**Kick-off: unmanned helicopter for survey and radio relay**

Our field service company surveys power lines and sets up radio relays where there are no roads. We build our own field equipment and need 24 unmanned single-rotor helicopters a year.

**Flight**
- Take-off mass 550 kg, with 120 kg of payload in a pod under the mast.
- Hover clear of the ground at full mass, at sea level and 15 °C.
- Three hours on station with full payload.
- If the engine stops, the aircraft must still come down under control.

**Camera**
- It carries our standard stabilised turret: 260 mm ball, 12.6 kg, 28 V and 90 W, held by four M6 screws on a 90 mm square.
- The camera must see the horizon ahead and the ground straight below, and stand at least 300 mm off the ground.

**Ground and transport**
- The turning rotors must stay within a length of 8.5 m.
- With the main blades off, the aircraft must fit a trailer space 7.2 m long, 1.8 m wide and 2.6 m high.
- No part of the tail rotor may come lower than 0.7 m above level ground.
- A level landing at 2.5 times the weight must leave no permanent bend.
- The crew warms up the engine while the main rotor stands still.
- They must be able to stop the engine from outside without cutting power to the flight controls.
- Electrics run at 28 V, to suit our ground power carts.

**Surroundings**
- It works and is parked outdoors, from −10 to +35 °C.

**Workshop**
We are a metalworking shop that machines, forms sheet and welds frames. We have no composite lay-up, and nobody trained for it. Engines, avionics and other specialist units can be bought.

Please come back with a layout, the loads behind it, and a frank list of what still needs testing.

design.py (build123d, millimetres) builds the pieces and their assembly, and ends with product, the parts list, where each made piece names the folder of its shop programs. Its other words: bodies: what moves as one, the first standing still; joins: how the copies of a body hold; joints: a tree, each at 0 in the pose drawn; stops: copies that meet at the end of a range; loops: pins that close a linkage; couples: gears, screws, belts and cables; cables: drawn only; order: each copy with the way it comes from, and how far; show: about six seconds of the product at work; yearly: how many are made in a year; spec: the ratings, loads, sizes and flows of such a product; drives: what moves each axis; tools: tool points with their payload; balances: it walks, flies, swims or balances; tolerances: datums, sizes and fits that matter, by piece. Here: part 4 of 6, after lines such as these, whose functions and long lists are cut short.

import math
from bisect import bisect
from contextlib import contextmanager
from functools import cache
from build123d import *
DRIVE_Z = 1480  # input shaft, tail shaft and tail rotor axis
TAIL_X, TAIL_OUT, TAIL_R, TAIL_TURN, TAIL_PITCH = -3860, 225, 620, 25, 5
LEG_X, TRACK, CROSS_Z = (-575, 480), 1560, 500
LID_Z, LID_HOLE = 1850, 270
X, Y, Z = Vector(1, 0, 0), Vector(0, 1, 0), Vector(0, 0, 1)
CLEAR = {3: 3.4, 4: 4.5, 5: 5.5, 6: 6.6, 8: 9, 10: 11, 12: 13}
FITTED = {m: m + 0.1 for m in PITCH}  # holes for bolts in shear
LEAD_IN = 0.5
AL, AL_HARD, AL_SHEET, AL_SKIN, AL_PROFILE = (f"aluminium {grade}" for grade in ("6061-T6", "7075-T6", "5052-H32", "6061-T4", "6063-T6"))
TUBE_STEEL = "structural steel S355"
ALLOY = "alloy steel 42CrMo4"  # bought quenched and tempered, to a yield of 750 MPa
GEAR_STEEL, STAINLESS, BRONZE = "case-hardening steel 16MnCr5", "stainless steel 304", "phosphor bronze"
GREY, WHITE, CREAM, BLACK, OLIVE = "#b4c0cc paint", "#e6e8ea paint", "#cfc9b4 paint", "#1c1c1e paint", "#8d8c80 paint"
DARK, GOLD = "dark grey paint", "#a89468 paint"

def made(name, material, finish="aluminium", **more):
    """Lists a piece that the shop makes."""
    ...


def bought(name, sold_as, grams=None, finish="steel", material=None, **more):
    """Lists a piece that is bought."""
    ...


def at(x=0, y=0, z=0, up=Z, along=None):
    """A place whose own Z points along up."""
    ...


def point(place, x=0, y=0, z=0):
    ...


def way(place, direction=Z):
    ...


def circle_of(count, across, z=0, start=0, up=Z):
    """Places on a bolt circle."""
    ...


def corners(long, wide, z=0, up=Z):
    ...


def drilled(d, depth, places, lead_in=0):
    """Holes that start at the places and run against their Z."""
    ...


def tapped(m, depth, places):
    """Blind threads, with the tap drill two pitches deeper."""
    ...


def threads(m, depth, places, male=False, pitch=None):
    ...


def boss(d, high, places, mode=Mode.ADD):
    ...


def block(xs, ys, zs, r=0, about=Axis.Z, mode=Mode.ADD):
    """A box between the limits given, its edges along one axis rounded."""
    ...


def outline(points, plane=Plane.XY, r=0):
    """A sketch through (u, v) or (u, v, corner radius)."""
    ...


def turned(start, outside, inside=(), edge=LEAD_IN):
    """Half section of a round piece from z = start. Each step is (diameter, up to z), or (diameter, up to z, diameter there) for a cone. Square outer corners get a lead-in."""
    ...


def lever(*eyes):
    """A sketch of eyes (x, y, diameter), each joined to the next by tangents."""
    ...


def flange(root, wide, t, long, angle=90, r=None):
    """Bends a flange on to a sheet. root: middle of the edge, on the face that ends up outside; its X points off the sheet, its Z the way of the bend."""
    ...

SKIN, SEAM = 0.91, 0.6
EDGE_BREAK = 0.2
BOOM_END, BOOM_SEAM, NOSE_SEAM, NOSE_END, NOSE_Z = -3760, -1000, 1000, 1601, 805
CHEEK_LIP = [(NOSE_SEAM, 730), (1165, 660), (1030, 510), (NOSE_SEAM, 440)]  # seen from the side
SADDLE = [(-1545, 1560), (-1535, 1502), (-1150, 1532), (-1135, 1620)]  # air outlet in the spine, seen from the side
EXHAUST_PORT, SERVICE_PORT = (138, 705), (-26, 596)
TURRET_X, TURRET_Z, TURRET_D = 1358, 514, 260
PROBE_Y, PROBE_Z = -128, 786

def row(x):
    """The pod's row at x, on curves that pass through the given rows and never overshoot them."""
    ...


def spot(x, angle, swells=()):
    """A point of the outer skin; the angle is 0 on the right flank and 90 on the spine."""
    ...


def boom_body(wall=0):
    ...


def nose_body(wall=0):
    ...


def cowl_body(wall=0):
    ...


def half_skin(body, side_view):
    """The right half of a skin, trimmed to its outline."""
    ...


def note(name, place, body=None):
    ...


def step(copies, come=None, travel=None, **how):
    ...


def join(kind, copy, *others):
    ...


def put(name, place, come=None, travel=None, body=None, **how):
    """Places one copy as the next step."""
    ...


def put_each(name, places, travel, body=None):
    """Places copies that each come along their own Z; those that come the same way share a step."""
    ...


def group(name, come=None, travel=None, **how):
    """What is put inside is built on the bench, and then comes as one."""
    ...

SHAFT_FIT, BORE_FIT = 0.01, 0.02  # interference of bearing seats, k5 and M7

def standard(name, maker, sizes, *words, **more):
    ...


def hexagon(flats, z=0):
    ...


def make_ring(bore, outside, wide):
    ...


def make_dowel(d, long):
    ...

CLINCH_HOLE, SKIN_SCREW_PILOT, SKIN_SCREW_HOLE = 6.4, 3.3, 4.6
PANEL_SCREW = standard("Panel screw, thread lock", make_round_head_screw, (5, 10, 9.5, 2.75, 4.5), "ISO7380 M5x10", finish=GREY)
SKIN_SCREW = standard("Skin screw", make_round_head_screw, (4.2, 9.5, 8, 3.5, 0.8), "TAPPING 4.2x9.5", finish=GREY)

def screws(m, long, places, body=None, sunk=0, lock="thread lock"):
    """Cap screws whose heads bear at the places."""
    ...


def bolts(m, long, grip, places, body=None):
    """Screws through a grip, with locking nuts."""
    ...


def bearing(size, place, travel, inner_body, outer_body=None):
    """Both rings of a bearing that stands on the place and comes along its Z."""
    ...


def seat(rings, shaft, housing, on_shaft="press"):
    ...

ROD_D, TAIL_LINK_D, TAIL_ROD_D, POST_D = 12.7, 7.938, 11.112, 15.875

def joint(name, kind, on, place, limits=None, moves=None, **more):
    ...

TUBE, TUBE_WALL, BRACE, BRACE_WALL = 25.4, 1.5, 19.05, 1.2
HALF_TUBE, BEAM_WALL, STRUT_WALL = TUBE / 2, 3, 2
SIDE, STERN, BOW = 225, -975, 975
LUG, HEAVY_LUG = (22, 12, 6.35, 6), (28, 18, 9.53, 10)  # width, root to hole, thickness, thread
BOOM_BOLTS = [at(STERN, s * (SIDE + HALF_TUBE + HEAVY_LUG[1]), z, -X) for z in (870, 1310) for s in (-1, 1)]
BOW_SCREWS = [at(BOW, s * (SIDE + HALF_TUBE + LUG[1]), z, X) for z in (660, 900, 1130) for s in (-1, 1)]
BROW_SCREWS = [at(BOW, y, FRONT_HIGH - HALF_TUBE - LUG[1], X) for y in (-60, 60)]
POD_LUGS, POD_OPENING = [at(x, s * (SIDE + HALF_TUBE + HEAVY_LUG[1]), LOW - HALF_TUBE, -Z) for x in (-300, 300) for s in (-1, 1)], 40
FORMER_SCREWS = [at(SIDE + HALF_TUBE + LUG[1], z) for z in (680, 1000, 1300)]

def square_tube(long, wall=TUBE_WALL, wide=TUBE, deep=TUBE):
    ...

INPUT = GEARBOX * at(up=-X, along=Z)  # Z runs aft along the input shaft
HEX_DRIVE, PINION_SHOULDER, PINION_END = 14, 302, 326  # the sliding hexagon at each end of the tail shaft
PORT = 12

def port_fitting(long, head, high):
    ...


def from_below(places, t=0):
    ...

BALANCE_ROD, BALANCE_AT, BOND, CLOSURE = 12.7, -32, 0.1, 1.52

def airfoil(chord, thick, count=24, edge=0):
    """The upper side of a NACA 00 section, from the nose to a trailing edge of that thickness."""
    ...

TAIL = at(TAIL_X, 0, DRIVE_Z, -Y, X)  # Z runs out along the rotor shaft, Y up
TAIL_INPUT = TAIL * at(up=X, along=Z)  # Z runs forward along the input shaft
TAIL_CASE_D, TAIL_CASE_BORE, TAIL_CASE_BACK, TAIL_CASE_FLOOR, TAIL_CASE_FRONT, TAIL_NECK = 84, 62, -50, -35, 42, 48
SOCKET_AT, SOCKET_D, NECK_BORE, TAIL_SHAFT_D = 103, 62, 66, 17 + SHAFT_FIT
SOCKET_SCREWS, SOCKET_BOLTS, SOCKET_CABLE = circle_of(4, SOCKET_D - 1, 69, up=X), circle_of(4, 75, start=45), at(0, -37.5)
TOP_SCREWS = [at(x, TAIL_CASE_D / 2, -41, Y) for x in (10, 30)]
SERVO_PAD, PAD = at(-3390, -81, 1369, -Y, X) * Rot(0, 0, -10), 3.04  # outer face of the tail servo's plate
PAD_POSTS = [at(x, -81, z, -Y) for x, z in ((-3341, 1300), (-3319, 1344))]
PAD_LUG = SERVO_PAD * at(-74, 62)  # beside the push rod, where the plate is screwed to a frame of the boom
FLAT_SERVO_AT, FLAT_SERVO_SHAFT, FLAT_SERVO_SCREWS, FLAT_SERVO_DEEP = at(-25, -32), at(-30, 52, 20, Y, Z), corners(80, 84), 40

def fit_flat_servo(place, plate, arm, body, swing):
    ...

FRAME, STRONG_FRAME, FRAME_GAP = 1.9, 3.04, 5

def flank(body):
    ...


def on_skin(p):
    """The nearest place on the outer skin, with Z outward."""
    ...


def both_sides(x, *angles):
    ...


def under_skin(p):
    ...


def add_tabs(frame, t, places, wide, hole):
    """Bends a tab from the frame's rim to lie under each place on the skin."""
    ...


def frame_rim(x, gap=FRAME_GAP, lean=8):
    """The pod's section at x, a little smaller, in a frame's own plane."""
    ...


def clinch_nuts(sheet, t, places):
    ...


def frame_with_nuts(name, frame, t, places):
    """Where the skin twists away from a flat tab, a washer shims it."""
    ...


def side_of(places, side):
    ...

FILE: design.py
# ---------------------------------------------------------------- tail boom
ROOT_FRAME, PANEL_TAB, BOOM_TAB = at(STERN - STRONG_FRAME, up=X), 22, 14
ROOT_TABS, ROOT_COWL_TABS, SPINE_TABS = both_sides(-1016, -66, -38, -18, 14, 33, 62), both_sides(-952, -52, 0, 47), both_sides(-950, 80)
STAB_X, STAB_Z, STAB_HALF, STAB_CHORD, STAB_ROOT = -2314, 1372, 620, 286, (113.4, 3)  # root: its half width at the spar, and its slant
FIN_FRAME_X, FIN_SPAR, FIN_SPAR_WALL, FIN_FOOT, FIN_SKIN = -3320, 19.05, 3, 4.76, 0.61
UPPER_FIN = ((-3287, 208, 1548), (-3416, 146, 1932))  # root and tip: leading edge, chord, z
LOWER_FIN = ((-3160, 440, 1408), (-3462, 246, 905))
FIN_SCREWS, AERIAL_SCREWS = corners(44, 36), [at(x) for x in (-30, 30)]
BLADE_AERIAL, STUB_AERIAL_AT, COAX_HOLE = at(-2352, 0, 1526), STAB_HALF - 30, 5
SERVO_CABLE, SERVO_CABLE_HOLE, POST_HOLE = at(-3381, 0, 1421, -Y), 14, 17
STAB_BOLTS = [at(STAB_X - HALF_TUBE, y, STAB_Z, -X) for y in (-70, 70)]
BOOM_FRAMES = {  # x of the rear face, thickness, x of the screws, their angles
    "Front boom frame": (-1950, FRAME, -1930, (-50, 0, 45)), "Stabiliser frame": (STAB_X + HALF_TUBE, STRONG_FRAME, -2276, (-48, 42)),
            "Rear boom frame": (-2850, FRAME, -2830, (-42, 25)),
    "Fin frame": (FIN_FRAME_X, STRONG_FRAME, -3295, (-10, 32))}
TIP_FRAME, TIP_THICK = at(TAIL_X + SOCKET_AT, up=X), 12.7
SERVO_FRAME, SERVO_LUG, SERVO_LUG_HOLE = at(PAD_LUG.position.X - TIP_THICK / 2, up=X), 14, 25
TIP_SCREWS = both_sides(TIP_FRAME.position.X + TIP_THICK / 2, -62, -20, 20, 62)
FITTING_WIDE, FITTING_SCREWS = 22, (-22, 0, 22)
STRIP, SEAM_STRIPS = (30, FIN_SKIN), [(-3755, -3505, 1), (-3278, -2408, 1), (-2286, -1550, 1), (-3755, -3712, -1), (-3165, -1005, -1)]  # from x, to x, spine or belly
HANGER_X, HANGER_SCREWS, LOOM_HOLE = (STERN - STRONG_FRAME, -1950, -2850), [at(y, -32) for y in (-22, 22)], 22
SHAFT_D, SHAFT_WALL, YOKE_LONG, FLEX, YOKE_SCREWS, YOKE_BOLTS = 25.4, 1.5, 24, 0.91, circle_of(4, 46), (14, 32)
COUPLINGS = (INPUT * at(z=304), TAIL_INPUT * at(z=109))
SHAFT_FROM, SHAFT_PLAY = YOKE_LONG + FLEX + 8, 0.06
SHAFT_LONG = (COUPLINGS[0].position - COUPLINGS[1].position).length - 2 * SHAFT_FROM
GRILLE = at(SADDLE[1][0], 0, SADDLE[1][1], (SADDLE[1][1] - SADDLE[2][1], 0, SADDLE[2][0] - SADDLE[1][0]), X) * at(z=-FRAME)
GRILLE_TABS = [p * Rot(0, 0, 90) for p in both_sides(-1490, 62) + both_sides(-1210, 59)]


def boom_tabs(name):
    return both_sides(BOOM_FRAMES[name][2], *BOOM_FRAMES[name][3])


def fitting_places(bolt):
    """A root fitting's foot, with Z aft and X toward the skin, and the middle of its pad on the skin."""
    pad = on_skin(point(bolt, z=54))
    return at(*point(bolt, z=STRONG_FRAME), -X, way(pad)), pad


def fitting_screws(bolt):
    places = [fitting_places(bolt)[1] * at(x) for x in FITTING_SCREWS]
    return [p * at(z=max(under_skin((p * rim).position) for rim in circle_of(4, 9.5))) for p in places]


BOOM_SCREWS = [p for name in BOOM_FRAMES if name != "Fin frame" for p in boom_tabs(name)] + GRILLE_TABS
BOOM_PANEL_SCREWS = ROOT_TABS + boom_tabs("Fin frame") + TIP_SCREWS + [p for bolt in BOOM_BOLTS for p in fitting_screws(bolt)]


def shaft_way(t, hanger=True):
    boss(36, t, [at(0, DRIVE_Z)], Mode.SUBTRACT)
    if hanger:
        boss(CLEAR[5], t, [at(0, DRIVE_Z) * p for p in HANGER_SCREWS], Mode.SUBTRACT)


def shelf_flange(t, z, top, forward, wide, long):
    """Cuts a frame off at z, and bends a level flange there."""
    out = 1 if top else -1
    edge = z - out * 2.5 * t
    block((-200, 200), sorted((edge - out * t, z + out * 100)), (0, t), mode=Mode.SUBTRACT)
    block((-wide / 2, wide / 2), sorted((edge - out * 16, edge)), (0, t))
    flange(at(0, edge, 0 if forward else t, Z if forward else -Z, out * Y), wide, t, long)


def spar_line(fin):
    return [Vector(x - 0.3 * chord, 0, z) for x, chord, z in fin]


def fin_foot(fin):
    """The face of its foot that a fin stands on, with Z toward the tip."""
    root, tip = spar_line(fin)
    return at(*root, Z * (tip.Z - root.Z), X)


def boom_fitting(bolt):
    """Leads the skin's pull to one of the four boom bolts."""
    foot, pad = fitting_places(bolt)
    half = FITTING_SCREWS[-1] + 11
    face = foot.inverse() * pad * at(z=min(0, *(under_skin((pad * p).position) for p in corners(2 * half, FITTING_WIDE))) - SKIN - BOND)
    ends = [point(face, x, 0, z) for x, z in ((half, 0), (-half, 0), (-half, -16))]
    with BuildPart() as part:
        extrude(outline([(-11, 0), (20, 0), *((p.X, p.Z) for p in ends), (-11, 24)], Plane.XZ), FITTING_WIDE / 2, both=True)
        tapped(10, 20, [at(up=-Z)])
        tapped(5, 10.5, [face * at(x) for x in FITTING_SCREWS])
    return part.part


@made("Lower boom fitting", AL)
def make_lower_boom_fitting():
    return boom_fitting(BOOM_BOLTS[0])


@made("Upper boom fitting", AL)
def make_upper_boom_fitting():
    return boom_fitting(BOOM_BOLTS[2])


@made("Root frame", AL_SHEET)
def make_root_frame():
    t = STRONG_FRAME
    with BuildPart() as part:
        extrude(frame_rim(STERN), t, dir=Z)
        extrude(outline([(0, 660, 60), (200, 790), (250, 1100), (205, 1395), (-205, 1395), (-250, 1100), (-200, 790)], r=70), t, mode=Mode.SUBTRACT)
        boss(90, t, [at(y, 1495) for y in (-100, 100)], Mode.SUBTRACT)
        shaft_way(t)
        boss(CLEAR[10], t, [at(p.position.Y, p.position.Z) for p in BOOM_BOLTS], Mode.SUBTRACT)
        add_tabs(ROOT_FRAME, t, ROOT_TABS + ROOT_COWL_TABS + SPINE_TABS, PANEL_TAB, CLINCH_HOLE)
    return part.part


def boom_frame(name, *windows):
    x, t = BOOM_FRAMES[name][:2]
    frame = at(x, up=X)
    with BuildPart() as part:
        extrude(frame_rim(x), t, dir=Z)
        shaft_way(t, x in HANGER_X)
        for d, y, z in windows:
            boss(d, t, [at(y, z)], Mode.SUBTRACT)
        if name == "Stabiliser frame":
            shelf_flange(t, BLADE_AERIAL.position.Z, True, False, 30, 87)
            drilled(CLINCH_HOLE, t, [frame.inverse() * BLADE_AERIAL * p for p in AERIAL_SCREWS])
            drilled(12, t, [frame.inverse() * BLADE_AERIAL])
        if name == "Fin frame":
            for fin in (UPPER_FIN, LOWER_FIN):
                seat_face = fin_foot(fin) * at(z=-FIN_FOOT)
                shelf_flange(t, seat_face.position.Z, fin == UPPER_FIN, fin == LOWER_FIN, 52, 61)
                drilled(CLINCH_HOLE, t, [frame.inverse() * seat_face * p for p in fin_screws(fin)])
        add_tabs(frame, t, boom_tabs(name), *((PANEL_TAB, CLINCH_HOLE) if name == "Fin frame" else (BOOM_TAB, SKIN_SCREW_PILOT)))
    return part.part


def fin_screws(fin):
    return [at(-7 if fin == UPPER_FIN else 7) * p for p in FIN_SCREWS]


@made("Front boom frame", AL_SHEET)
def make_front_boom_frame():
    return boom_frame("Front boom frame", (200, 0, 1315))


@made("Stabiliser frame", AL_SHEET)
def make_stabiliser_frame():
    return boom_frame("Stabiliser frame", (90, 0, 1298), *((CLEAR[6], p.position.Y, STAB_Z) for p in STAB_BOLTS), (44, -40, 1425), (44, 40, 1425))


@made("Rear boom frame", AL_SHEET)
def make_rear_boom_frame():
    return boom_frame("Rear boom frame", (100, 0, 1378))


@made("Fin frame", TUBE_STEEL, DARK)
def make_fin_frame():
    return boom_frame("Fin frame", (LOOM_HOLE, -34, 1448), (LOOM_HOLE, 34, 1448))


@made("Servo frame", AL)
def make_servo_frame():
    """Leads the tail push rod's reaction into the boom. Its lug stands out through the right skin."""
    seat_face = SERVO_FRAME.inverse() * PAD_LUG * at(z=-PAD)
    x, lug_at = SERVO_FRAME.position.X, seat_face.position
    with BuildPart() as part:
        with BuildSketch() as ring:
            add(frame_rim(x, SKIN + BOND, 0))
            with Locations((lug_at.X, lug_at.Y)):
                Rectangle(30, SERVO_LUG, align=(Align.MIN, Align.CENTER))
            fillet([v for v in ring.vertices() if lug_at.X + 1 < v.X < lug_at.X + 30], 3.5)
            add(frame_rim(x, 13, 0), mode=Mode.SUBTRACT)
        extrude(amount=TIP_THICK, dir=Z)
        tapped(6, 18, [seat_face])
    return part.part


@made("Tip frame", AL)
def make_tip_frame():
    with BuildPart() as part:
        extrude(frame_rim(TIP_FRAME.position.X, SKIN + BOND, 0), TIP_THICK, dir=Z)
        shaft_way(TIP_THICK, False)
        for d, places in ((CLEAR[5], SOCKET_BOLTS), (8.5, [SOCKET_CABLE])):
            boss(d, TIP_THICK, [TIP_FRAME.inverse() * TAIL_INPUT * at(z=SOCKET_AT) * p for p in places], Mode.SUBTRACT)
        tapped(5, 11.5, [TIP_FRAME.inverse() * p for p in TIP_SCREWS])
    return part.part


@made("Outlet grille", AL_SHEET, "#3d3838 paint")
def make_outlet_grille(brushed=True):
    def half_width(u):
        p = point(GRILLE, u, 0, FRAME)
        _, half, _, spine, n, _, mid = row(p.X)
        return half * (1 - ((p.Z + 3 - mid) / (spine - mid)) ** n) ** (1 / n)

    rim = [(u, half_width(u)) for u in (0, 95, 190, 285, 385)]
    with BuildPart() as part:
        extrude(outline([*rim, *((u, -v) for u, v in rim[::-1])]), FRAME)
        with BuildSketch():
            for u in range(80, 310, 16):
                with Locations((u, 0)):
                    SlotOverall(2 * half_width(u) - 36, 5, rotation=90)
        extrude(amount=FRAME, mode=Mode.SUBTRACT)
        add_tabs(GRILLE, FRAME, GRILLE_TABS, BOOM_TAB, SKIN_SCREW_PILOT)
        if brushed:
            sides = part.faces().sort_by(SortBy.AREA)[-2:]
            slots = [edge for side in sides for wire in side.inner_wires() for edge in wire.edges()]
            fillet(slots + [edge for side in sides for edge in side.outer_wire().edges() if edge.length > 2 * BOOM_TAB], EDGE_BREAK)
    return part.part


@made("Shaft hanger", AL)
def make_shaft_hanger():
    with BuildPart() as part:
        extrude(outline([(-30, -40, 8), (30, -40, 8), (30, 30, 29), (-30, 30, 29)]), 15)
        drilled(50.8 - BORE_FIT, 12.7, [at(z=15)], LEAD_IN)
        drilled(46, 15, [at(z=15)])
        drilled(5, 15, [at(z=15) * p for p in HANGER_SCREWS])
    return part.part


def yoke_arms(z, pads):
    extrude(Plane.XY.offset(z) * lever((-23, 0, 14), (0, 0, 28), (23, 0, 14)), 6)
    boss(12, 2, [at(z=pads) * p for p in YOKE_SCREWS[::2]])
    boss(6, 10, [at(z=z - 2) * p for p in YOKE_SCREWS[::2]], Mode.SUBTRACT)


@made("Drive yoke", ALLOY, "steel")
def make_drive_yoke():
    with BuildPart() as part:
        boss(26, YOKE_LONG - 8, [at()])
        yoke_arms(YOKE_LONG - 8, YOKE_LONG - 2)
        extrude(hexagon(HEX_DRIVE), YOKE_LONG, mode=Mode.SUBTRACT)
    return part.part


@made("Shaft yoke", AL_HARD)
def make_shaft_yoke():
    with BuildPart() as part:
        boss(SHAFT_D - 2 * SHAFT_WALL - 0.2, 44, [at()])
        yoke_arms(-6, -8)
        drilled(FITTED[5], 30, [at(0, 15, z, Y) for z in YOKE_BOLTS])
    return part.part


@made("Flex plate", "stainless spring steel 301", "stainless steel")
def make_flex_plate():
    with BuildPart() as part:
        extrude(outline([(33, 0), (0, 33), (-33, 0), (0, -33)], r=7), FLEX)
        boss(22, FLEX, [at()], Mode.SUBTRACT)
        boss(6.3, FLEX, YOKE_SCREWS, Mode.SUBTRACT)
    return part.part


@made("Tail drive shaft", AL)
def make_tail_drive_shaft():
    with BuildPart() as part:
        revolve(turned(0, [(SHAFT_D - SHAFT_PLAY, SHAFT_LONG)], [(SHAFT_D - 2 * SHAFT_WALL, SHAFT_LONG)], 0), Axis.Z)
        drilled(FITTED[5], 30, [place for z in YOKE_BOLTS for place in (at(15, 0, z, X), at(0, 15, SHAFT_LONG - z, Y))])
    return part.part


# ---------------------------------------------------------------- fins and stabiliser
SHELL_GAP = 0.3  # filled with adhesive


def shell_side(chord, spar, out):
    """One side of a tail surface's section, out beyond the inside of its skin, which is bonded to the spar."""
    inner = [Vector(-x, y) for x, y in airfoil(chord, spar + 0.14 - SHELL_GAP, 14)]
    normals = [X, *((a - b).normalized().rotate(Axis.Z, 90) for a, b in zip(inner, inner[2:])), Y]
    return [p + n * out + Y * SHELL_GAP / 2 for p, n in zip(inner, normals)]


def shell_curve(station, spar, out):
    x, chord, z = station
    return Edge.make_spline([p + Vector(x, 0, z) for p in shell_side(chord, spar, out)], parameters=[math.sin(math.pi * k / 28) for k in range(15)])


def half_shell(stations, spar):
    """The skin on the +Y side, through sections at (leading edge, chord, z)."""
    sections = []
    for end, other in zip(stations, stations[::-1]):
        station = [a + (b - a) * SHELL_GAP / abs(other[2] - end[2]) for a, b in zip(end, other)]
        inner, outer = (shell_curve(station, spar, out) for out in (0, FIN_SKIN))
        sections.append(Face(Wire([outer, Edge.make_line(outer @ 1, inner @ 1), inner, Edge.make_line(inner @ 0, outer @ 0)])))
    with BuildPart() as part:
        loft(sections, ruled=True)
    return part.part


def whole_section(station, spar, out):
    x, chord, z = station
    side = [p + Vector(x, 0, z) for p in shell_side(chord, spar, out)]
    side[-1] -= X * (out - FIN_SKIN)
    curve = Edge.make_spline([*(Vector(p.X, -p.Y, z) for p in side[:0:-1]), Vector(side[0].X, 0, z), *side[1:]],
            parameters=[math.sin(math.pi * k / 28) for k in range(-14, 15)])
    return Face(Wire([curve, Edge.make_line(curve @ 1, curve @ 0)]))


def mirrored(shape, about=Plane.XZ):
    with BuildPart() as part:
        add(shape.mirror(about))
    return part.part


@made("Upper fin left skin", AL_SKIN, GREY)
def make_upper_fin_left_skin():
    return half_shell(UPPER_FIN, FIN_SPAR)


@made("Upper fin right skin", AL_SKIN, GREY)
def make_upper_fin_right_skin():
    return mirrored(make_upper_fin_left_skin())


@made("Lower fin left skin", AL_SKIN, GREY)
def make_lower_fin_left_skin():
    front, rear = (spot(x, -90) - Z * 1.5 for x in (-3190, -3600))
    with BuildPart() as part:
        add(half_shell(LOWER_FIN, FIN_SPAR))
        split(bisect_by=Plane(front, z_dir=(front - rear).cross(Y)), keep=Keep.BOTTOM)
    return part.part


@made("Lower fin right skin", AL_SKIN, GREY)
def make_lower_fin_right_skin():
    with BuildPart() as part:
        add(mirrored(make_lower_fin_left_skin()))
        drilled(POST_HOLE, 80, PAD_POSTS)
    return part.part


def fin_spar(fin):
    root, tip = spar_line(fin)
    long, slant = (tip - root).length, Vector(root.X - tip.X, 0, abs(tip.Z - root.Z))
    with BuildPart() as part:
        add(Pos(0, 0, -20) * square_tube(long + 40, FIN_SPAR_WALL, FIN_SPAR, FIN_SPAR))
        split(bisect_by=Plane((0, 0, 0), z_dir=slant), keep=Keep.TOP)
        split(bisect_by=Plane((0, 0, long), z_dir=slant), keep=Keep.BOTTOM)
        if fin == LOWER_FIN:
            drilled(6, 100, [spar_place(fin).inverse() * p for p in PAD_POSTS])
    return part.part


def spar_place(fin):
    root, tip = spar_line(fin)
    return at(*root, tip - root, X)


@made("Upper fin spar", AL)
def make_upper_fin_spar():
    return fin_spar(UPPER_FIN)


@made("Lower fin spar", AL)
def make_lower_fin_spar():
    return fin_spar(LOWER_FIN)


@made("Upper fin foot", AL, GREY)
def make_upper_fin_foot():
    with BuildPart() as part:
        block((-150, 66), (-27, 27), (-FIN_FOOT, 0), 12)
        drilled(CLEAR[5], FIN_FOOT, fin_screws(UPPER_FIN))
    return part.part


@made("Lower fin foot", AL)
def make_lower_fin_foot():
    with BuildPart() as part:
        block((-24, 38), (-27, 27), (-FIN_FOOT, 0), 6)
        drilled(CLEAR[5], FIN_FOOT, fin_screws(LOWER_FIN))
    return part.part


@made("Upper fin tip", AL, GREY)
def make_upper_fin_tip():
    with BuildPart() as part:
        extrude(whole_section((0, UPPER_FIN[1][1], 0), FIN_SPAR, FIN_SKIN), FRAME, dir=Z)
    return part.part


@made("Lower fin tip", "ASA", GREY)
def make_lower_fin_tip():
    chord = LOWER_FIN[1][1]
    rows = [(0, 0, 0, 1), (16, 0, 22, 0.95), (46, 18, 42, 0.75), (92, 62, 52, 0.4)]  # how far both edges draw in, depth, share of the thickness
    with BuildPart() as part:
        loft([whole_section((-front, chord - front - back, -deep), FIN_SPAR * share, FIN_SKIN) for front, back, deep, share in rows])
    return part.part


@made("Servo post", AL)
def make_servo_post():
    return make_ring(CLEAR[6], POST_D, -PAD_POSTS[0].position.Y - PAD - FIN_SPAR / 2)


STAB_NOSE = 0.3 * STAB_CHORD
STAB_ROOT_FACE = at(z=STAB_ROOT[0]) * Rot(0, -STAB_ROOT[1], 0)
STABS = [at(STAB_X, 0, STAB_Z, side * Y, X) for side in (-1, 1)]  # Z runs out along the span


def stub_aerial(side):
    """On the upper skin, at two thirds of the chord."""
    curve = shell_curve((STAB_X + STAB_NOSE, STAB_CHORD, 0), TUBE, FIN_SKIN)
    p, along = curve @ 0.66, curve % 0.66
    return at(p.X, side * STUB_AERIAL_AT, STAB_Z + p.Y, (along.Y, 0, -along.X))

@made("Stabiliser skin A", AL_SKIN, WHITE)
def make_stabiliser_skin_a():
    with BuildPart() as part:
        add(half_shell([(STAB_NOSE, STAB_CHORD, z) for z in (90, STAB_HALF - STRONG_FRAME)], TUBE))
        split(bisect_by=Plane(STAB_ROOT_FACE).offset(STRONG_FRAME + SHELL_GAP))
        boss(COAX_HOLE, TUBE, [at(stub_aerial(1).position.X - STAB_X, 0, STUB_AERIAL_AT, Y)], Mode.SUBTRACT)
    return part.part


@made("Stabiliser skin B", AL_SKIN, WHITE)
def make_stabiliser_skin_b():
    return mirrored(make_stabiliser_skin_a())


@made("Stabiliser spar", AL)
def make_stabiliser_spar():
    half = STAB_HALF - STRONG_FRAME
    with BuildPart() as part:
        add(Pos(0, 0, -half) * square_tube(2 * half, STRUT_WALL))
        bolts_at = [STABS[0].inverse() * p for p in STAB_BOLTS]
        drilled(CLEAR[6], TUBE, bolts_at)
        drilled(15, 3, [*bolts_at, *(at(-HALF_TUBE, 0, s * (STUB_AERIAL_AT - 40), -X) for s in (-1, 0, 1))])
    return part.part


@made("Stabiliser root rib", AL, GREY)
def make_stabiliser_root_rib():
    with BuildPart() as part:
        extrude(whole_section((STAB_NOSE, STAB_CHORD, 0), TUBE, 6), STRONG_FRAME, dir=Z)
        block((-HALF_TUBE - 0.25, HALF_TUBE + 0.25), (-HALF_TUBE - 0.1, HALF_TUBE + 0.1), (0, STRONG_FRAME), 1, mode=Mode.SUBTRACT)
    return part.part


@made("Stabiliser tip rib", AL, WHITE)
def make_stabiliser_tip_rib():
    with BuildPart() as part:
        extrude(whole_section((STAB_NOSE, STAB_CHORD, 0), TUBE, 1), STRONG_FRAME, dir=Z)
        boss(CLINCH_HOLE, STRONG_FRAME, [at()], Mode.SUBTRACT)
    return part.part


# ---------------------------------------------------------------- aerials, lamps and small sensors
STUD = threads(5, 8, [at()], True)


def on_stud(*steps):
    with BuildPart() as part:
        revolve(turned(-8, [(5, 0), *steps]), Axis.Z)
    return part.part


@bought("Satellite aerial", "GNSS aerial 72 mm on a stem, M5 stud", 130, "white plastic", "ASA", threads=STUD)
def make_satellite_aerial():
    return on_stud((20, 16), (72, 26), (72, 34, 58), (58, 39, 26))


@bought("Flat aerial", "patch aerial 72 mm, M5 stud", 90, "white plastic", "ASA", threads=STUD)
def make_flat_aerial():
    return on_stud((18, 1), (72, 8), (72, 15, 54))


@bought("Stub aerial", "UHF stub aerial with a bonding foot", 40, "white plastic", "ASA")
def make_stub_aerial():
    with BuildPart() as part:
        revolve(turned(0, [(34, 4), (24, 54), (24, 60, 14)]), Axis.Z)
    return part.part


@bought("Position lamp", "LED position lamp 28 V 3 W, M5 stud", 50, "#6b6b68 plastic", "PC", threads=STUD)
def make_position_lamp():
    return on_stud((26, 12), (26, 24, 20), (20, 30, 8))


@bought("Air temperature probe", "outside air temperature probe, M5 stud", 20, BLACK, STAINLESS, threads=STUD)
def make_air_temperature_probe():
    return on_stud((14, 6), (8, 26), (16, 40))


@bought("Tail oil plug", "oil level plug M12 with sight glass", 20, "brass", threads=threads(PORT, 4.5, [at()], True))
def make_tail_oil_plug():
    return port_fitting(4.5, 15, 8)


@bought("Blade aerial", "L-band blade aerial 170 mm", 180, "white plastic", "ASA")
def make_blade_aerial():
    with BuildPart() as part:
        block((-50, 60), (-30, 30), (0, 5), 12)
        loft([Plane((x, 0, z)) * Face(Wire([Edge.make_ellipse(a, b)])) for x, z, a, b in ((0, 5, 24, 9), (-2, 172, 20, 6))])
        boss(10, 12, [at(up=-Z)])
        boss(CLEAR[5], 5, AERIAL_SCREWS, Mode.SUBTRACT)
    return part.part


AERIAL_BRACKET = at(TAIL_X, 0, DRIVE_Z + TAIL_CASE_D / 2)
TAIL_AERIALS = [at(68, y, 44) for y in (-45, 45)]


@made("Aerial bracket", AL_SHEET, DARK)
def make_aerial_bracket():
    t, feet = FRAME, [AERIAL_BRACKET.inverse() * TAIL * p for p in TOP_SCREWS]
    high = TAIL_AERIALS[0].position.Z
    with BuildPart() as part:
        extrude(outline([(0, 25, 5), (38, 25), (38, 57), (0, 57, 5)]), t)
        flange(at(38, 41), 32, t, 8)
        wall = 38 + 1.5 * t
        extrude(outline([(25, 2.5 * t + 8), (57, 2.5 * t + 8), (57, high - 2.5 * t), (-57, high - 2.5 * t), (-57, high - 16)], Plane.YZ.offset(wall)), t)
        flange(at(wall, 0, high - 2.5 * t, X, Z), 114, t, 34)
        boss(CLEAR[5], t, feet, Mode.SUBTRACT)
        drilled(CLINCH_HOLE, t, TAIL_AERIALS)
    return part.part


def notch(x0, x1, z, beyond, r=0):
    """Corners of a notch in a skin's outline, seen from the side."""
    return [(x0, beyond), (x0, z, r), (x1, z, r), (x1, beyond)]


def spar_way():
    return outline([(STAB_X + u * (HALF_TUBE + 2), STAB_Z + v * (HALF_TUBE + 2)) for u, v in ((-1, -1), (1, -1), (1, 1), (-1, 1))], Plane.XZ, 3)


@cache
def plain_boom():
    with BuildPart() as part:
        upper_fin, aerial, lower_fin = notch(-3390, -3314, 1533.5, 1700), notch(-2395, -2296, 1520.5, 1700), notch(-3298, -3330, 1371, 300)
        add(half_skin(boom_body, [(BOOM_END, 300), (BOOM_END, 1700), *upper_fin, *aerial, (SADDLE[0][0], 1700), *SADDLE, (BOOM_SEAM - SEAM, 1700),
                (BOOM_SEAM - SEAM, 300), *lower_fin]))
        extrude(spar_way(), 200, mode=Mode.SUBTRACT)
        for d, places in ((SKIN_SCREW_HOLE, BOOM_SCREWS), (CLEAR[5], BOOM_PANEL_SCREWS)):
            drilled(d, 6, [p * Pos(0, 0, 3) for p in side_of(places, -1)])
    return part.part


@made("Right boom skin", AL_SKIN, GREY)
def make_right_boom_skin():
    with BuildPart() as part:
        add(plain_boom())
        boss(SERVO_CABLE_HOLE, 100, [SERVO_CABLE], Mode.SUBTRACT)
        drilled(SERVO_LUG_HOLE, 50, [PAD_LUG])
    return part.part


@made("Left boom skin", AL_SKIN, GREY)
def make_left_boom_skin():
    return mirrored(plain_boom())


def seam_strip(start, end, side):
    """Joins the boom's halves along a seam."""
    wide, thick = STRIP
    with BuildPart() as part:
        add(boom_body(-BOND / 2 - thick))
        extrude(outline([(x, row(x)[-1] + side * out) for x, out in ((start, 0), (end, 0), (end, 900), (start, 900))], Plane.XZ), wide / 2, both=True,
                mode=Mode.INTERSECT)
        add(boom_body(-BOND / 2), mode=Mode.SUBTRACT)
    return part.part


@made("Seam strip A", AL_SKIN, GREY)
def make_seam_strip_a():
    return seam_strip(*SEAM_STRIPS[0])


@made("Seam strip B", AL_SKIN, GREY)
def make_seam_strip_b():
    return seam_strip(*SEAM_STRIPS[1])


@made("Seam strip C", AL_SKIN, GREY)
def make_seam_strip_c():
    return seam_strip(*SEAM_STRIPS[2])


@made("Seam strip D", AL_SKIN, GREY)
def make_seam_strip_d():
    return seam_strip(*SEAM_STRIPS[3])


@made("Seam strip E", AL_SKIN, GREY)
def make_seam_strip_e():
    return seam_strip(*SEAM_STRIPS[4])


def fit_coupling(place):
    """The parts of a flex plate coupling, from the tail shaft outward."""
    body, out, plug = "input shaft", -way(place), place * at(z=SHAFT_FROM) * Rot(0, 0, 90)
    with group(f"coupling at {place.position.X:.0f}", out, 50):
        put("Shaft yoke", plug, body=body)
        put("Flex plate", place * at(z=YOKE_LONG), out, 5, body)
        screws(6, 8, from_below([place * at(z=YOKE_LONG) * p for p in YOKE_SCREWS[1::2]]), body)
        put("Drive yoke", place, out, 10, body)
        screws(6, 8, [place * at(z=YOKE_LONG + FLEX) * p for p in YOKE_SCREWS[::2]], body)
    bolts(5, 35, SHAFT_D, [plug * at(0, SHAFT_D / 2, z, Y) for z in YOKE_BOLTS], body)


def fit_boom():
    def hanger(x):
        place = at(x, 0, DRIVE_Z, -X, -Y)
        housing = put("Shaft hanger", place, -X, 5)
        screws(5, 12, from_below([place * p for p in HANGER_SCREWS], STRONG_FRAME if x == HANGER_X[0] else FRAME))
        seat(bearing("R16", place * at(z=2.3), 20, "input shaft"), shaft, housing, "glue")  # slid along the tube, and fixed with retaining compound

    def close(name, side):
        skin = put(name, at(), side * Y, 650)
        put_each(SKIN_SCREW, side_of(BOOM_SCREWS, side), 12)
        put_each(PANEL_SCREW, side_of(BOOM_PANEL_SCREWS, side), 12)
        return skin

    seats = {"Stabiliser frame": [BLADE_AERIAL * p for p in AERIAL_SCREWS],
            "Fin frame": [fin_foot(fin) * at(z=-FIN_FOOT) * p for fin in (UPPER_FIN, LOWER_FIN) for p in fin_screws(fin)]}
    with group("tail boom", -X, 700):
        shaft = put("Tail drive shaft", COUPLINGS[0] * at(z=SHAFT_FROM), body="input shaft")
        with group("root frame", X, 700):
            frame_with_nuts("Root frame", ROOT_FRAME, STRONG_FRAME, ROOT_TABS + ROOT_COWL_TABS + SPINE_TABS)
            hanger(HANGER_X[0])
        for name, pair in (("Lower", BOOM_BOLTS[:2]), ("Upper", BOOM_BOLTS[2:])):
            put_each(f"{name} boom fitting", [fitting_places(bolt)[0] for bolt in pair], 5)
        for name, (x, t, *_) in BOOM_FRAMES.items():
            with group(name.lower(), -X, x - BOOM_END + 100):
                sheet = frame_with_nuts(name, at(x, up=X), t, boom_tabs(name) if name == "Fin frame" else [])
                clinch_nuts(sheet, t, seats.get(name, []))
                if x in HANGER_X:
                    hanger(x)
        servo_frame = put("Servo frame", SERVO_FRAME, -X, SERVO_FRAME.position.X - BOOM_END + 100)
        for place in COUPLINGS:
            fit_coupling(place)
        with group("tip frame", -X, 40):
            tip = put("Tip frame", TIP_FRAME)
            put("Tail socket", TAIL_INPUT, -X, 5)
            screws(5, 18, [TAIL_INPUT * at(z=SOCKET_AT + TIP_THICK) * p for p in SOCKET_BOLTS])
        stab = put("Stabiliser spar", STABS[0], -X, 10)
        bolts(6, 14, 2 + STRONG_FRAME, [p * Pos(0, 0, 2 - TUBE) for p in STAB_BOLTS])
        for name, fin in (("Lower", LOWER_FIN), ("Upper", UPPER_FIN)):
            foot = fin_foot(fin)
            with group(f"{name.lower()} fin", way(foot), 20):
                plate_copy = put(f"{name} fin foot", foot)
                spar = join("weld", put(f"{name} fin spar", spar_place(fin), way(foot), 10), plate_copy)
                for hand, come in (("left", Y), ("right", -Y)):
                    join("glue", put(f"{name} fin {hand} skin", at(), come, 30), spar)
                join("glue", put(f"{name} fin tip", at(fin[1][0], 0, fin[1][2]), way(foot), 10), spar)
            screws(5, 12, [foot * p for p in fin_screws(fin)])
        put("Outlet grille", GRILLE, Z, 50)
        halves = [close("Right boom skin", -1), close("Left boom skin", 1)]
        for frame in (servo_frame, tip):
            join("glue", frame, *halves)  # bedded in epoxy paste
        for k, run in enumerate(SEAM_STRIPS):
            join("glue", put(f"Seam strip {'ABCDE'[k]}", at(), Z * run[2], 10), *halves)
        for place in STABS:
            join("glue", put("Stabiliser root rib", place * STAB_ROOT_FACE, way(place), 520), stab)
            skins = [join("glue", put(name, place, way(place, come), 30), stab) for name, come in (("Stabiliser skin A", Y), ("Stabiliser skin B", -Y))]
            with group(f"stabiliser tip {way(place).Y:+.0f}", way(place), 10):
                rib = join("glue", put("Stabiliser tip rib", place * at(z=STAB_HALF - STRONG_FRAME)), stab)
                clinch_nuts(rib, STRONG_FRAME, [place * at(z=STAB_HALF)])
            put_each("Position lamp", [place * at(z=STAB_HALF)], 10)
            join("glue", put("Stub aerial", stub_aerial(way(place).Y), Z, 10), skins[way(place, Y).Z < 0])
        put("Blade aerial", BLADE_AERIAL, Z, 20)
        screws(5, 12, [BLADE_AERIAL * at(z=5) * p for p in AERIAL_SCREWS], lock="nylon patch")
        put_each("Servo post", [at(p.position.X, -FIN_SPAR / 2, p.position.Z, -Y) for p in PAD_POSTS], 10)
        with group("tail servo", -Y, 20):
            put("Tail servo plate", SERVO_PAD)
            fit_flat_servo(SERVO_PAD * FLAT_SERVO_AT, PAD, "Short servo arm", "tail servo", 23)
        screws(6, 90, PAD_POSTS)
        screws(6, 20, [PAD_LUG])
    screws(10, 25, from_below(BOOM_BOLTS, HEAVY_LUG[2]))


def fit_tail_aerials():
    with group("tail aerials", Z, 20):
        clinch_nuts(put("Aerial bracket", AERIAL_BRACKET), FRAME, [AERIAL_BRACKET * p for p in TAIL_AERIALS])
    screws(5, 10, [TAIL * p * Pos(0, 0, FRAME) for p in TOP_SCREWS])
    put_each("Satellite aerial", [AERIAL_BRACKET * p for p in TAIL_AERIALS], 10)


# ---------------------------------------------------------------- nose: coolers and avionics
BULKHEAD, SHELF, KEEL = at(BOW, up=X), at(z=760), at(y=FRAME / 2, up=-Y, along=X)  # the keel's X and Y are the product's X and Z
BULKHEAD_FACE, SHELF_TOP = BULKHEAD * at(z=FRAME), SHELF * at(z=FRAME)
BULKHEAD_COWL_TABS, BELLY_TABS, BULKHEAD_NOSE_TABS = both_sides(953, -20, 18, 52), both_sides(953, -76), both_sides(1013, -6, 42)
SHELF_TABS = [p * Rot(0, 0, 90) for p in both_sides(1260, -15) + both_sides(1440, -17)]
SHELF_SCREWS, KEEL_SCREWS, KEEL_FOOT_SCREWS = [at(y, 742) for y in (-180, -60, 60, 180)], [at(-18, z) for z in (830, 990, 1150)], [at(x, -18)
        for x in (1040, 1200, 1440)]
RADIATOR, OIL_COOLER = BULKHEAD * at(0, 1284, 0, -Z), BULKHEAD * at(0, 497, 0, -Z)
COOLERS = {"Radiator": (310, 160, 150), "Oil cooler": (250, 66, 80)}  # wide, high, deep
BOXES = {  # place, size, sockets
    "Bus battery": (SHELF_TOP * at(1110, 150), (180, 150, 165), 1), "Starter battery": (SHELF_TOP * at(1100, -170), (150, 90, 130), 3),
            "Air data unit": (SHELF_TOP * at(1255, -150), (80, 70, 40), 3), "Master contactor": (SHELF_TOP * at(1270, 150), (70, 50, 55), 3),
    "Flight computer": (KEEL * at(1120, 1050, FRAME), (200, 140, 60), 11), "Data link radio": (KEEL * at(1330, 890, FRAME), (170, 120, 55), 7),
    "Inertial unit A": (BULKHEAD_FACE * at(-150, 1080), (90, 80, 50), 3), "Inertial unit B": (BULKHEAD_FACE * at(150, 1080), (90, 80, 50), 3),
            "Engine controller": (BULKHEAD_FACE * at(0, 640), (180, 110, 45), 6)}
BOARD_SIZE, BOARD_THICK, STANDOFF = (170, 120), 1.6, 14
BOARD = KEEL * at(1130, 1060, FRAME - STANDOFF, -Z, -X)
OUTLETS = {  # fuse and usual load in amperes
    "data link radio": (5, 2.2), "turret": (5, 3.2), "flight computer": (3, 1.6), "engine controller": (7.5, 4.7), "starter battery": (3, 1),
            "fans": (7.5, 2.9),
    "throttle servo": (3, 0.5), "clutch": (5, 0.5), "tail servo": (5, 1), "servo 1": (7.5, 2), "servo 2": (7.5, 2), "servo 3": (7.5, 2)}
BOARD_PLUGS = {"generator": at(62, -49), "battery": at(22, -49), "ground power": at(-22, -49), "stop": at(-62, -49),
               **{name: at(x, 49) for name, x in zip(OUTLETS, [*range(-71, 0, 12), *range(11, 72, 12)])}}
BOARD_SCREWS = [at(x, y) for x in (-80, 0, 80) for y in (-38, 38)]
TURRET, TURRET_SCREWS, ISOLATOR = at(TURRET_X, 0, TURRET_Z), corners(90, 90), 20
TURRET_TOP = SHELF.position.Z - ISOLATOR - TURRET_Z
PROBE, PROBE_D, PROBE_LONG, PROBE_SCREWS = at(1400, PROBE_Y, PROBE_Z, X), 25.4, 420, [at(1385, PROBE_Y + y) for y in (-16, 16)]
PROBE_WALL, PITOT_D = 1, 7.938
NOSE_CAMERA = at(1552, 0, NOSE_Z, X)
NOSE_CAMERA_SCREWS = circle_of(2, 30)


def box_screws(size):
    return corners(size[0] - 20, size[1] - 20)


def box_holes(frame, t):
    for place, size, _ in BOXES.values():
        if abs((frame.inverse() * place).position.Z - t) < 0.01 and way(frame).dot(way(place)) > 0.99:
            drilled(CLEAR[5], t, [frame.inverse() * place * p for p in box_screws(size)])


def box_plugs(size, count):
    """Keyed sockets in a row on a unit's top."""
    return [at(size[0] * ((k + 0.5) / count - 0.5) * 0.9, 0, size[2] + 10) for k in range(count)]


def avionics(name, finned=False):
    _, size, plugs = BOXES[name]
    with BuildPart() as part:
        block((-size[0] / 2, size[0] / 2), (-size[1] / 2, size[1] / 2), (0, size[2]), 6)
        for y in range(20, size[1] // 2 - 6, 10) if finned else ():
            for side in (-1, 1):
                block((-size[0], size[0]), (side * y - 2.5, side * y + 2.5), (size[2] - 7, size[2]), mode=Mode.SUBTRACT)
        boss(13, 10, [p * Pos(0, 0, -10) for p in box_plugs(size, plugs)])
        drilled(5, 9, from_below(box_screws(size)))
    return part.part


def box_threads(name):
    return threads(5, 9, from_below(box_screws(BOXES[name][1] if name in BOXES else COOLERS[name])))


@bought("Bus battery", "LiFePO4 battery 25.6 V 20 Ah with protection and thermistor", 5600, "#23364f plastic", "ABS V0", threads=box_threads("Bus battery"))
def make_bus_battery():
    return avionics("Bus battery")


@bought("Master contactor", "sealed battery contactor 28 V 100 A with a fused and suppressed coil", 220, BLACK, "PA6-GF30 V0",
        threads=box_threads("Master contactor"))
def make_master_contactor():
    return avionics("Master contactor")


@bought("Starter battery", "LiFePO4 starter battery 12.8 V 16 Ah with protection, thermistor, charger and start contactor", 2900, "#23364f plastic",
        "ABS V0", threads=box_threads("Starter battery"))
def make_starter_battery():
    return avionics("Starter battery")


@bought("Flight computer", "triple flight control computer 28 V 25 W with radio altimeter", 2200, BLACK, AL, threads=box_threads("Flight computer"))
def make_flight_computer():
    return avionics("Flight computer", True)


@bought("Data link radio", "line-of-sight data link radio 28 V 60 W", 1700, DARK, AL, threads=box_threads("Data link radio"))
def make_data_link_radio():
    return avionics("Data link radio", True)


@bought("Inertial unit", "inertial unit 28 V 5 W with satellite receiver and magnetometer", 500, "#b03a20 paint", AL, threads=box_threads("Inertial unit A"))
def make_inertial_unit():
    return avionics("Inertial unit A")


@bought("Air data unit", "air data unit 28 V 2 W", 220, DARK, AL, threads=box_threads("Air data unit"))
def make_air_data_unit():
    return avionics("Air data unit")


@bought("Engine controller", "engine and turbo control unit 28 V 20 W with rotor governor", 1000, BLACK, AL, threads=box_threads("Engine controller"))
def make_engine_controller():
    return avionics("Engine controller", True)


def cooler_ports(name):
    wide, _, deep = COOLERS[name]
    return [at(s * (wide / 2 - 14), 0, deep + 15) for s in (-1, 1)]


def cooler(name):
    wide, high, deep = COOLERS[name]
    with BuildPart() as part:
        block((-wide / 2, wide / 2), (-high / 2, high / 2), (0, deep), 8)
        with GridLocations(10, 0, (wide - 60) // 10, 1):
            Box(6, high - 24, 3 * deep, mode=Mode.SUBTRACT)
        boss(20, 15, [p * Pos(0, 0, -15) for p in cooler_ports(name)])
        if name == "Radiator":
            boss(60, 30, [at(x, 0, deep) for x in (-65, 65)])
        drilled(5, 9, from_below(box_screws(COOLERS[name])))
    return part.part


@bought("Radiator", "coolant radiator with header tank and two fans 28 V 80 W", 5200, BLACK, AL, threads=box_threads("Radiator"))
def make_radiator():
    return cooler("Radiator")


@bought("Oil cooler", "oil cooler, 10 rows", 1100, BLACK, AL, threads=box_threads("Oil cooler"))
def make_oil_cooler():
    return cooler("Oil cooler")


BULKHEAD_WAYS = [at(s * 290, z) for s in (-1, 1) for z in (820, 1000)]


@made("Nose bulkhead", AL_SHEET, BLACK)
def make_nose_bulkhead():
    with BuildPart() as part:
        extrude(frame_rim(BOW), FRAME, dir=Z)
        for place, (wide, high, _) in zip((RADIATOR, OIL_COOLER), COOLERS.values()):
            z = place.position.Z
            block((22 - wide / 2, wide / 2 - 22), (z + 10 - high / 2, z - 10 + high / 2), (0, FRAME), 10, mode=Mode.SUBTRACT)
            drilled(CLEAR[5], FRAME, [BULKHEAD.inverse() * place * p for p in box_screws((wide, high))])
        boss(130, FRAME, [at(y, 900) for y in (-135, 135)], Mode.SUBTRACT)
        boss(56, FRAME, BULKHEAD_WAYS, Mode.SUBTRACT)
        boss(LOOM_HOLE, FRAME, [at(y, 590) for y in (-130, 130)], Mode.SUBTRACT)
        boss(CLEAR[6], FRAME, [BULKHEAD.inverse() * p for p in BOW_SCREWS + BROW_SCREWS], Mode.SUBTRACT)
        boss(CLEAR[5], FRAME, SHELF_SCREWS + KEEL_SCREWS, Mode.SUBTRACT)
        box_holes(BULKHEAD, FRAME)
        add_tabs(BULKHEAD, FRAME, BULKHEAD_COWL_TABS + BELLY_TABS + BULKHEAD_NOSE_TABS, PANEL_TAB, CLINCH_HOLE)
    return part.part


@made("Avionics shelf", AL_SHEET)
def make_avionics_shelf():
    t, rear, front = FRAME, BOW + 3.5 * FRAME, NOSE_CAMERA.position.X - 2.5 * FRAME
    side = [(rear, 200), (rear + 40, 200, 5), (rear + 40, 318, 15), (1260, 256), (1440, 174), (1500, 125, 20), (1520, 30, 5), (front, 30)]
    with BuildPart() as part:
        extrude(outline([*side, *((x, -y, *r) for x, y, *r in side[::-1])]), t)
        flange(at(rear, 0, t, -Z, -X), 400, t, 26)
        flange(at(front), 60, t, 62)
        drilled(CLEAR[5], t, [SHELF.inverse() * p for p in (*(BULKHEAD * at(z=2 * t) * p for p in SHELF_SCREWS),
                *(NOSE_CAMERA * p for p in NOSE_CAMERA_SCREWS))])
        drilled(14, t, [SHELF.inverse() * NOSE_CAMERA])
        boss(CLEAR[5], t, KEEL_FOOT_SCREWS + PROBE_SCREWS, Mode.SUBTRACT)
        boss(CLEAR[6], t, [at(TURRET_X) * p for p in TURRET_SCREWS], Mode.SUBTRACT)
        boss(50, t, [at(1250, 90), at(1060, -270)], Mode.SUBTRACT)
        box_holes(SHELF, t)
        add_tabs(SHELF, t, SHELF_TABS, PANEL_TAB, CLINCH_HOLE)
    return part.part


@made("Avionics keel", AL_SHEET)
def make_avionics_keel():
    t, rear, low = FRAME, BOW + 3.5 * FRAME, SHELF_TOP.position.Z + 2.5 * FRAME
    with BuildPart() as part:
        extrude(outline([(rear, low + 30), (rear + 30, low), (1460, low), (1460, 980, 30), (1220, 1175, 30), (rear, 1175)]), t)
        flange(at(rear, (low + 30 + 1175) / 2, along=-X), 1175 - low - 30, t, 25)
        flange(at((rear + 30 + 1460) / 2, low, along=-Y), 1460 - rear - 30, t, 25)
        drilled(CLEAR[5], t, [KEEL.inverse() * frame * at(z=2 * t) * p
                for frame, places in ((BULKHEAD, KEEL_SCREWS), (SHELF, KEEL_FOOT_SCREWS)) for p in places])
        boss(4.2, t, [KEEL.inverse() * BOARD * at(z=-STANDOFF) * p for p in BOARD_SCREWS], Mode.SUBTRACT)
        boss(70, t, [at(1285, 1030), at(1100, 870)], Mode.SUBTRACT)
        box_holes(KEEL, t)
    return part.part


@made("Power board", "FR4", "green plastic")
def make_power_board():
    with BuildPart() as part:
        Box(*BOARD_SIZE, BOARD_THICK, align=(Align.CENTER, Align.CENTER, Align.MIN))
        boss(3.2, BOARD_THICK, BOARD_SCREWS, Mode.SUBTRACT)
    return part.part


GIMBAL = "stabilised day and thermal camera turret 260 mm, 28 V 90 W, with direct-drive motors, encoders and slip ring"


@bought("Turret base", GIMBAL, 2200, DARK, AL)
def make_turret_base():
    with BuildPart() as part:
        revolve(turned(160, [(100, TURRET_TOP - 6), (150, TURRET_TOP)], [(60.1, 190), (0, TURRET_TOP)]), Axis.Z)
        boss(16, 20, [at(-45, 0, 190, -X)])
        drilled(CLEAR[6], 6, [at(z=TURRET_TOP) * p for p in TURRET_SCREWS])
    return part.part


@bought("Turret yoke", GIMBAL, 2800, "#c9cdc4 paint", AL)
def make_turret_yoke():
    r = TURRET_D / 2
    with BuildPart() as part:
        Sphere(r, rotation=(90, 0, 0))
        block((-r, r), (-88, 88), (-r, r), mode=Mode.SUBTRACT)
        block((-36, 36), (-108, 108), (0, 159), 16, Axis.X)
        block((-r, r), (-88, 88), (-r, r + 4), mode=Mode.SUBTRACT)
        boss(60, 31, [at(z=159)])
        boss(40.1, 210, [at(y=-105, up=Y)], Mode.SUBTRACT)
    return part.part


TURRET_WINDOWS = [Rot(0, -up, left) * at(TURRET_D / 2 - 10, up=X) for up, left in ((12, -20), (12, 20), (-26, 0))]


@bought("Camera ball", GIMBAL, 7500, "#c9cdc4 paint", AL)
def make_camera_ball():
    with BuildPart() as part:
        Sphere(TURRET_D / 2, rotation=(90, 0, 0))
        Box(TURRET_D + 2, 174, TURRET_D + 2, mode=Mode.INTERSECT)
        boss(40, 210, [at(y=-105, up=Y)])
        boss(66, 12, TURRET_WINDOWS, Mode.SUBTRACT)
    return part.part


@bought("Camera window", GIMBAL, 30, "#15171c plastic", "glass")
def make_camera_window():
    return make_dowel(66, 4)


@bought("Turret isolator", "bonded anti-vibration bobbin 25 x 20, M6 sockets", 25, "black rubber", "steel C45",
        threads=threads(6, 9, [at(up=-Z), at(z=ISOLATOR)]))
def make_turret_isolator():
    with BuildPart() as part:
        revolve(turned(0, [(25, 2), (24, 10, 20), (20, 18, 24), (25, ISOLATOR)], [(6, 9), (0, 11), (6, ISOLATOR)], 0), Axis.Z)
    return part.part


@bought("Nose camera", "forward camera 28 V 3 W behind a dome window", 180, "#2a2626 plastic", AL, threads=threads(5, 9, from_below(NOSE_CAMERA_SCREWS)))
def make_nose_camera():
    with BuildPart() as part:
        revolve(turned(-10, [(12, 0), (48, 42), (61, 51), (61, 56, 44), (44, 59, 16)]), Axis.Z)
        drilled(5, 9, from_below(NOSE_CAMERA_SCREWS))
    return part.part


@made("Probe mount", AL, threads=threads(12, 30, [at()]))
def make_probe_mount():
    foot = SHELF_TOP.position.Z - PROBE_Z
    with BuildPart() as part:
        extrude(outline([(-23, foot), (23, foot), (23, 0, 8), (12, 14, 8), (-12, 14, 8), (-23, 0, 8)]), -30)
        drilled(12, 30, [at()])
        tapped(5, 10, from_below([PROBE.inverse() * SHELF_TOP * p for p in PROBE_SCREWS]))
    return part.part


@made("Probe root", STAINLESS, "stainless steel", threads=threads(12, 20, [at(z=-4)], True))
def make_probe_root():
    with BuildPart() as part:
        revolve(turned(-24, [(12, -4), (9.4, 0), (PROBE_D - 0.4, 6), (PROBE_D - 2.15, 26)], [(4, 26)]), Axis.Z)
    return part.part


@made("Probe tube", STAINLESS, "stainless steel")
def make_probe_tube():
    return make_ring(PROBE_D - 2 * PROBE_WALL, PROBE_D, PROBE_LONG)


@made("Probe tip", STAINLESS, "stainless steel")
def make_probe_tip():
    with BuildPart() as part:
        revolve(turned(-15, [(PROBE_D - 2.15, 0), (PROBE_D - 0.4, 4), (PROBE_D - 0.4, 60, 12)], [(8.1, 60)]), Axis.Z)
    return part.part


@made("Pitot tube", STAINLESS, "stainless steel")
def make_pitot_tube():
    return make_ring(PITOT_D - 2 * PROBE_WALL, PITOT_D, 100)


def fit_nose():
    def fit_box(name, **how):
        place, size, _ = BOXES[name]
        put(name.removesuffix(" A").removesuffix(" B"), place, **(how or {"come": way(place), "travel": 5}))
        screws(5, 10, from_below([place * p for p in box_screws(size)], FRAME), lock="nylon patch")

    with group("nose module", X, 200):
        frame_with_nuts("Nose bulkhead", BULKHEAD, FRAME, BULKHEAD_COWL_TABS + BELLY_TABS + BULKHEAD_NOSE_TABS)
        for place, (name, size) in zip((RADIATOR, OIL_COOLER), COOLERS.items()):
            put(name, place, -X, 5)
            screws(5, 10, from_below([place * p for p in box_screws(size)], FRAME))
        for name in ("Inertial unit A", "Inertial unit B", "Engine controller"):
            fit_box(name)
        with group("avionics rack", X, 20):
            frame_with_nuts("Avionics shelf", SHELF, FRAME, SHELF_TABS)
            put("Nose camera", NOSE_CAMERA, X, 15)
            screws(5, 10, from_below([NOSE_CAMERA * p for p in NOSE_CAMERA_SCREWS], FRAME))
            put_each("Turret isolator", [SHELF * at(TURRET_X, up=-Z) * p for p in TURRET_SCREWS], 5)
            screws(6, 10, [SHELF_TOP * at(TURRET_X) * p for p in TURRET_SCREWS])
            with group("keel", Z, 10):
                keel = put("Avionics keel", KEEL)
                standoff = standard("Standoff", make_ring, (3, 4.2, STANDOFF), f"STANDOFF M3x{STANDOFF}")
                posts = [note(standoff, BOARD * at(z=-STANDOFF) * p) for p in BOARD_SCREWS]
                step(posts, -Y, 20)
                join("press", keel, *posts)
            bolts(5, 12, 2 * FRAME, from_below([SHELF * p for p in KEEL_FOOT_SCREWS]))
            for name in ("Flight computer", "Data link radio", "Air data unit", "Master contactor"):
                fit_box(name)
            put("Power board", BOARD, Y, 10)
            screws(3, 8, [BOARD * at(z=BOARD_THICK) * p for p in BOARD_SCREWS])
            put("Probe mount", PROBE, Z, 5)
            screws(5, 10, from_below([SHELF * p for p in PROBE_SCREWS]))
        bolts(5, 12, 2 * FRAME, from_below([BULKHEAD * p for p in SHELF_SCREWS + KEEL_SCREWS]))
    screws(6, 8, [p * Pos(0, 0, FRAME) for p in BOW_SCREWS + BROW_SCREWS])
    fit_box("Bus battery", path=[[0, 0, 75], [600, 0, 0]])  # over the contactor
    fit_box("Starter battery")
    step([note("Turret base", TURRET), note("Turret yoke", TURRET, "camera pan"), note("Camera ball", TURRET, "camera tilt"),
            *(note("Camera window", TURRET * p, "camera tilt") for p in TURRET_WINDOWS)], -Z, 30)
    for place in from_below([TURRET * at(z=TURRET_TOP) * p for p in TURRET_SCREWS], 6):
        screws(6, 14, [place])
    joint("camera pan", "hinge", "airframe", TURRET * at(z=175))
    joint("camera tilt", "hinge", "camera pan", TURRET * at(up=-Y), [-110, 20])


# ---------------------------------------------------------------- cowls, nose skins and lid
FORMERS = {"Rear": (at(LEG_X[0] - HALF_TUBE - FRAME, up=X), both_sides(-608, -38, 2, 38)),
        "Front": (at(LEG_X[1] + HALF_TUBE, up=X), both_sides(513, -30, 10, 42))}
COWL_SCREWS = ROOT_COWL_TABS + BULKHEAD_COWL_TABS + [p for _, tabs in FORMERS.values() for p in tabs]
NOSE_SCREWS = BULKHEAD_NOSE_TABS + SHELF_TABS
LID_AERIAL = at(-407)


def former(station):
    frame, tabs = FORMERS[station]
    with BuildPart() as part:
        extrude(frame_rim(frame.position.X), FRAME, dir=Z)
        block((-500, -SIDE - HALF_TUBE - 1), (570, 1500), (0, FRAME), mode=Mode.INTERSECT)
        boss(CLEAR[6], FRAME, [at(-p.position.X, p.position.Y) for p in FORMER_SCREWS], Mode.SUBTRACT)
        boss(80, FRAME, [at(-312, z) for z in (790, 900, 1100, 1200)], Mode.SUBTRACT)
        add_tabs(frame, FRAME, side_of(tabs, -1), PANEL_TAB, CLINCH_HOLE)
    return part.part


@made("Rear right former", AL_SHEET)
def make_rear_right_former():
    return former("Rear")


@made("Front right former", AL_SHEET)
def make_front_right_former():
    return former("Front")


@made("Rear left former", AL_SHEET)
def make_rear_left_former():
    return mirrored(make_rear_right_former(), Plane.YZ)

@made("Front left former", AL_SHEET)
def make_front_left_former():
    return mirrored(make_front_right_former(), Plane.YZ)


def right_ports():
    """Sketches of the oval for the tailpipe and the arch of the service panel."""
    with BuildSketch(Plane.XZ.offset(300)) as oval:
        with Locations(EXHAUST_PORT):
            Ellipse(112, 76, rotation=-25)
    x, z = SERVICE_PORT
    return [oval.sketch, outline([(x - 76, z - 88, 8), (x + 72, z - 88, 8), (x + 76, z + 80, 70), (x - 72, z + 80, 70)], Plane.XZ.offset(300))]


@cache
def plain_cowl():
    with BuildPart() as part:
        rear_leg, front_leg = (notch(x + 29, x - 29, z, 300, 24) for x, z in zip(LEG_X, (522, 510)))
        add(half_skin(cowl_body, [(BOOM_SEAM, 300), (BOOM_SEAM, LID_Z - SEAM / 2), (NOSE_SEAM, LID_Z - SEAM / 2), *CHEEK_LIP, (NOSE_SEAM, 300),
                *front_leg, *rear_leg]))
        drilled(CLEAR[5], 6, [p * Pos(0, 0, 3) for p in side_of(COWL_SCREWS + SPINE_TABS + BELLY_TABS, -1)])
        boss(POD_OPENING, 160, side_of(POD_LUGS, -1), Mode.SUBTRACT)  # for the payload pod's hangers
    return part.part


@made("Right cowl", AL_SKIN, GREY, inside=DARK)
def make_right_cowl():
    with BuildPart() as part:
        add(plain_cowl())
        for sketch in right_ports():
            extrude(sketch, 200, mode=Mode.SUBTRACT)
    return part.part


@made("Left cowl", AL_SKIN, GREY, inside=DARK)
def make_left_cowl():
    return mirrored(plain_cowl())


TURRET_HOLE, PROBE_HOLE = TURRET_D + 16, 28.5


@cache
def plain_nose():
    with BuildPart() as part:
        add(half_skin(nose_body, [(NOSE_END, 300), (NOSE_END, LID_Z), *((x + 2 * SEAM, z) for x, z in [(NOSE_SEAM, LID_Z), *CHEEK_LIP, (NOSE_SEAM, 300)])]))
        uprights = [Axis(Vector(TURRET_X, 0) + (X * TURRET_HOLE / 2).rotate(Axis.Z, -angle), Z) for angle in range(0, 181, 30)]
        rim = [(axis.position.X, min(p.Z for p, _ in flank(nose_body).find_intersection_points(axis)) + 2) for axis in uprights]
        with BuildSketch(Plane.XZ):
            with BuildLine():
                Spline(*rim)
                Polyline(rim[-1], (rim[-1][0], 400), (rim[0][0], 400), rim[0])
            make_face()
        extrude(amount=300, dir=-Y, mode=Mode.SUBTRACT)
        drilled(CLEAR[5], 6, [p * Pos(0, 0, 3) for p in side_of(NOSE_SCREWS, -1)])
    return part.part


@made("Right nose skin", AL_SKIN, GREY, inside=DARK)
def make_right_nose_skin():
    with BuildPart() as part:
        add(plain_nose())
        boss(PROBE_HOLE, 200, [PROBE], Mode.SUBTRACT)
    return part.part


@made("Left nose skin", AL_SKIN, GREY, inside=DARK)
def make_left_nose_skin():
    return mirrored(plain_nose())
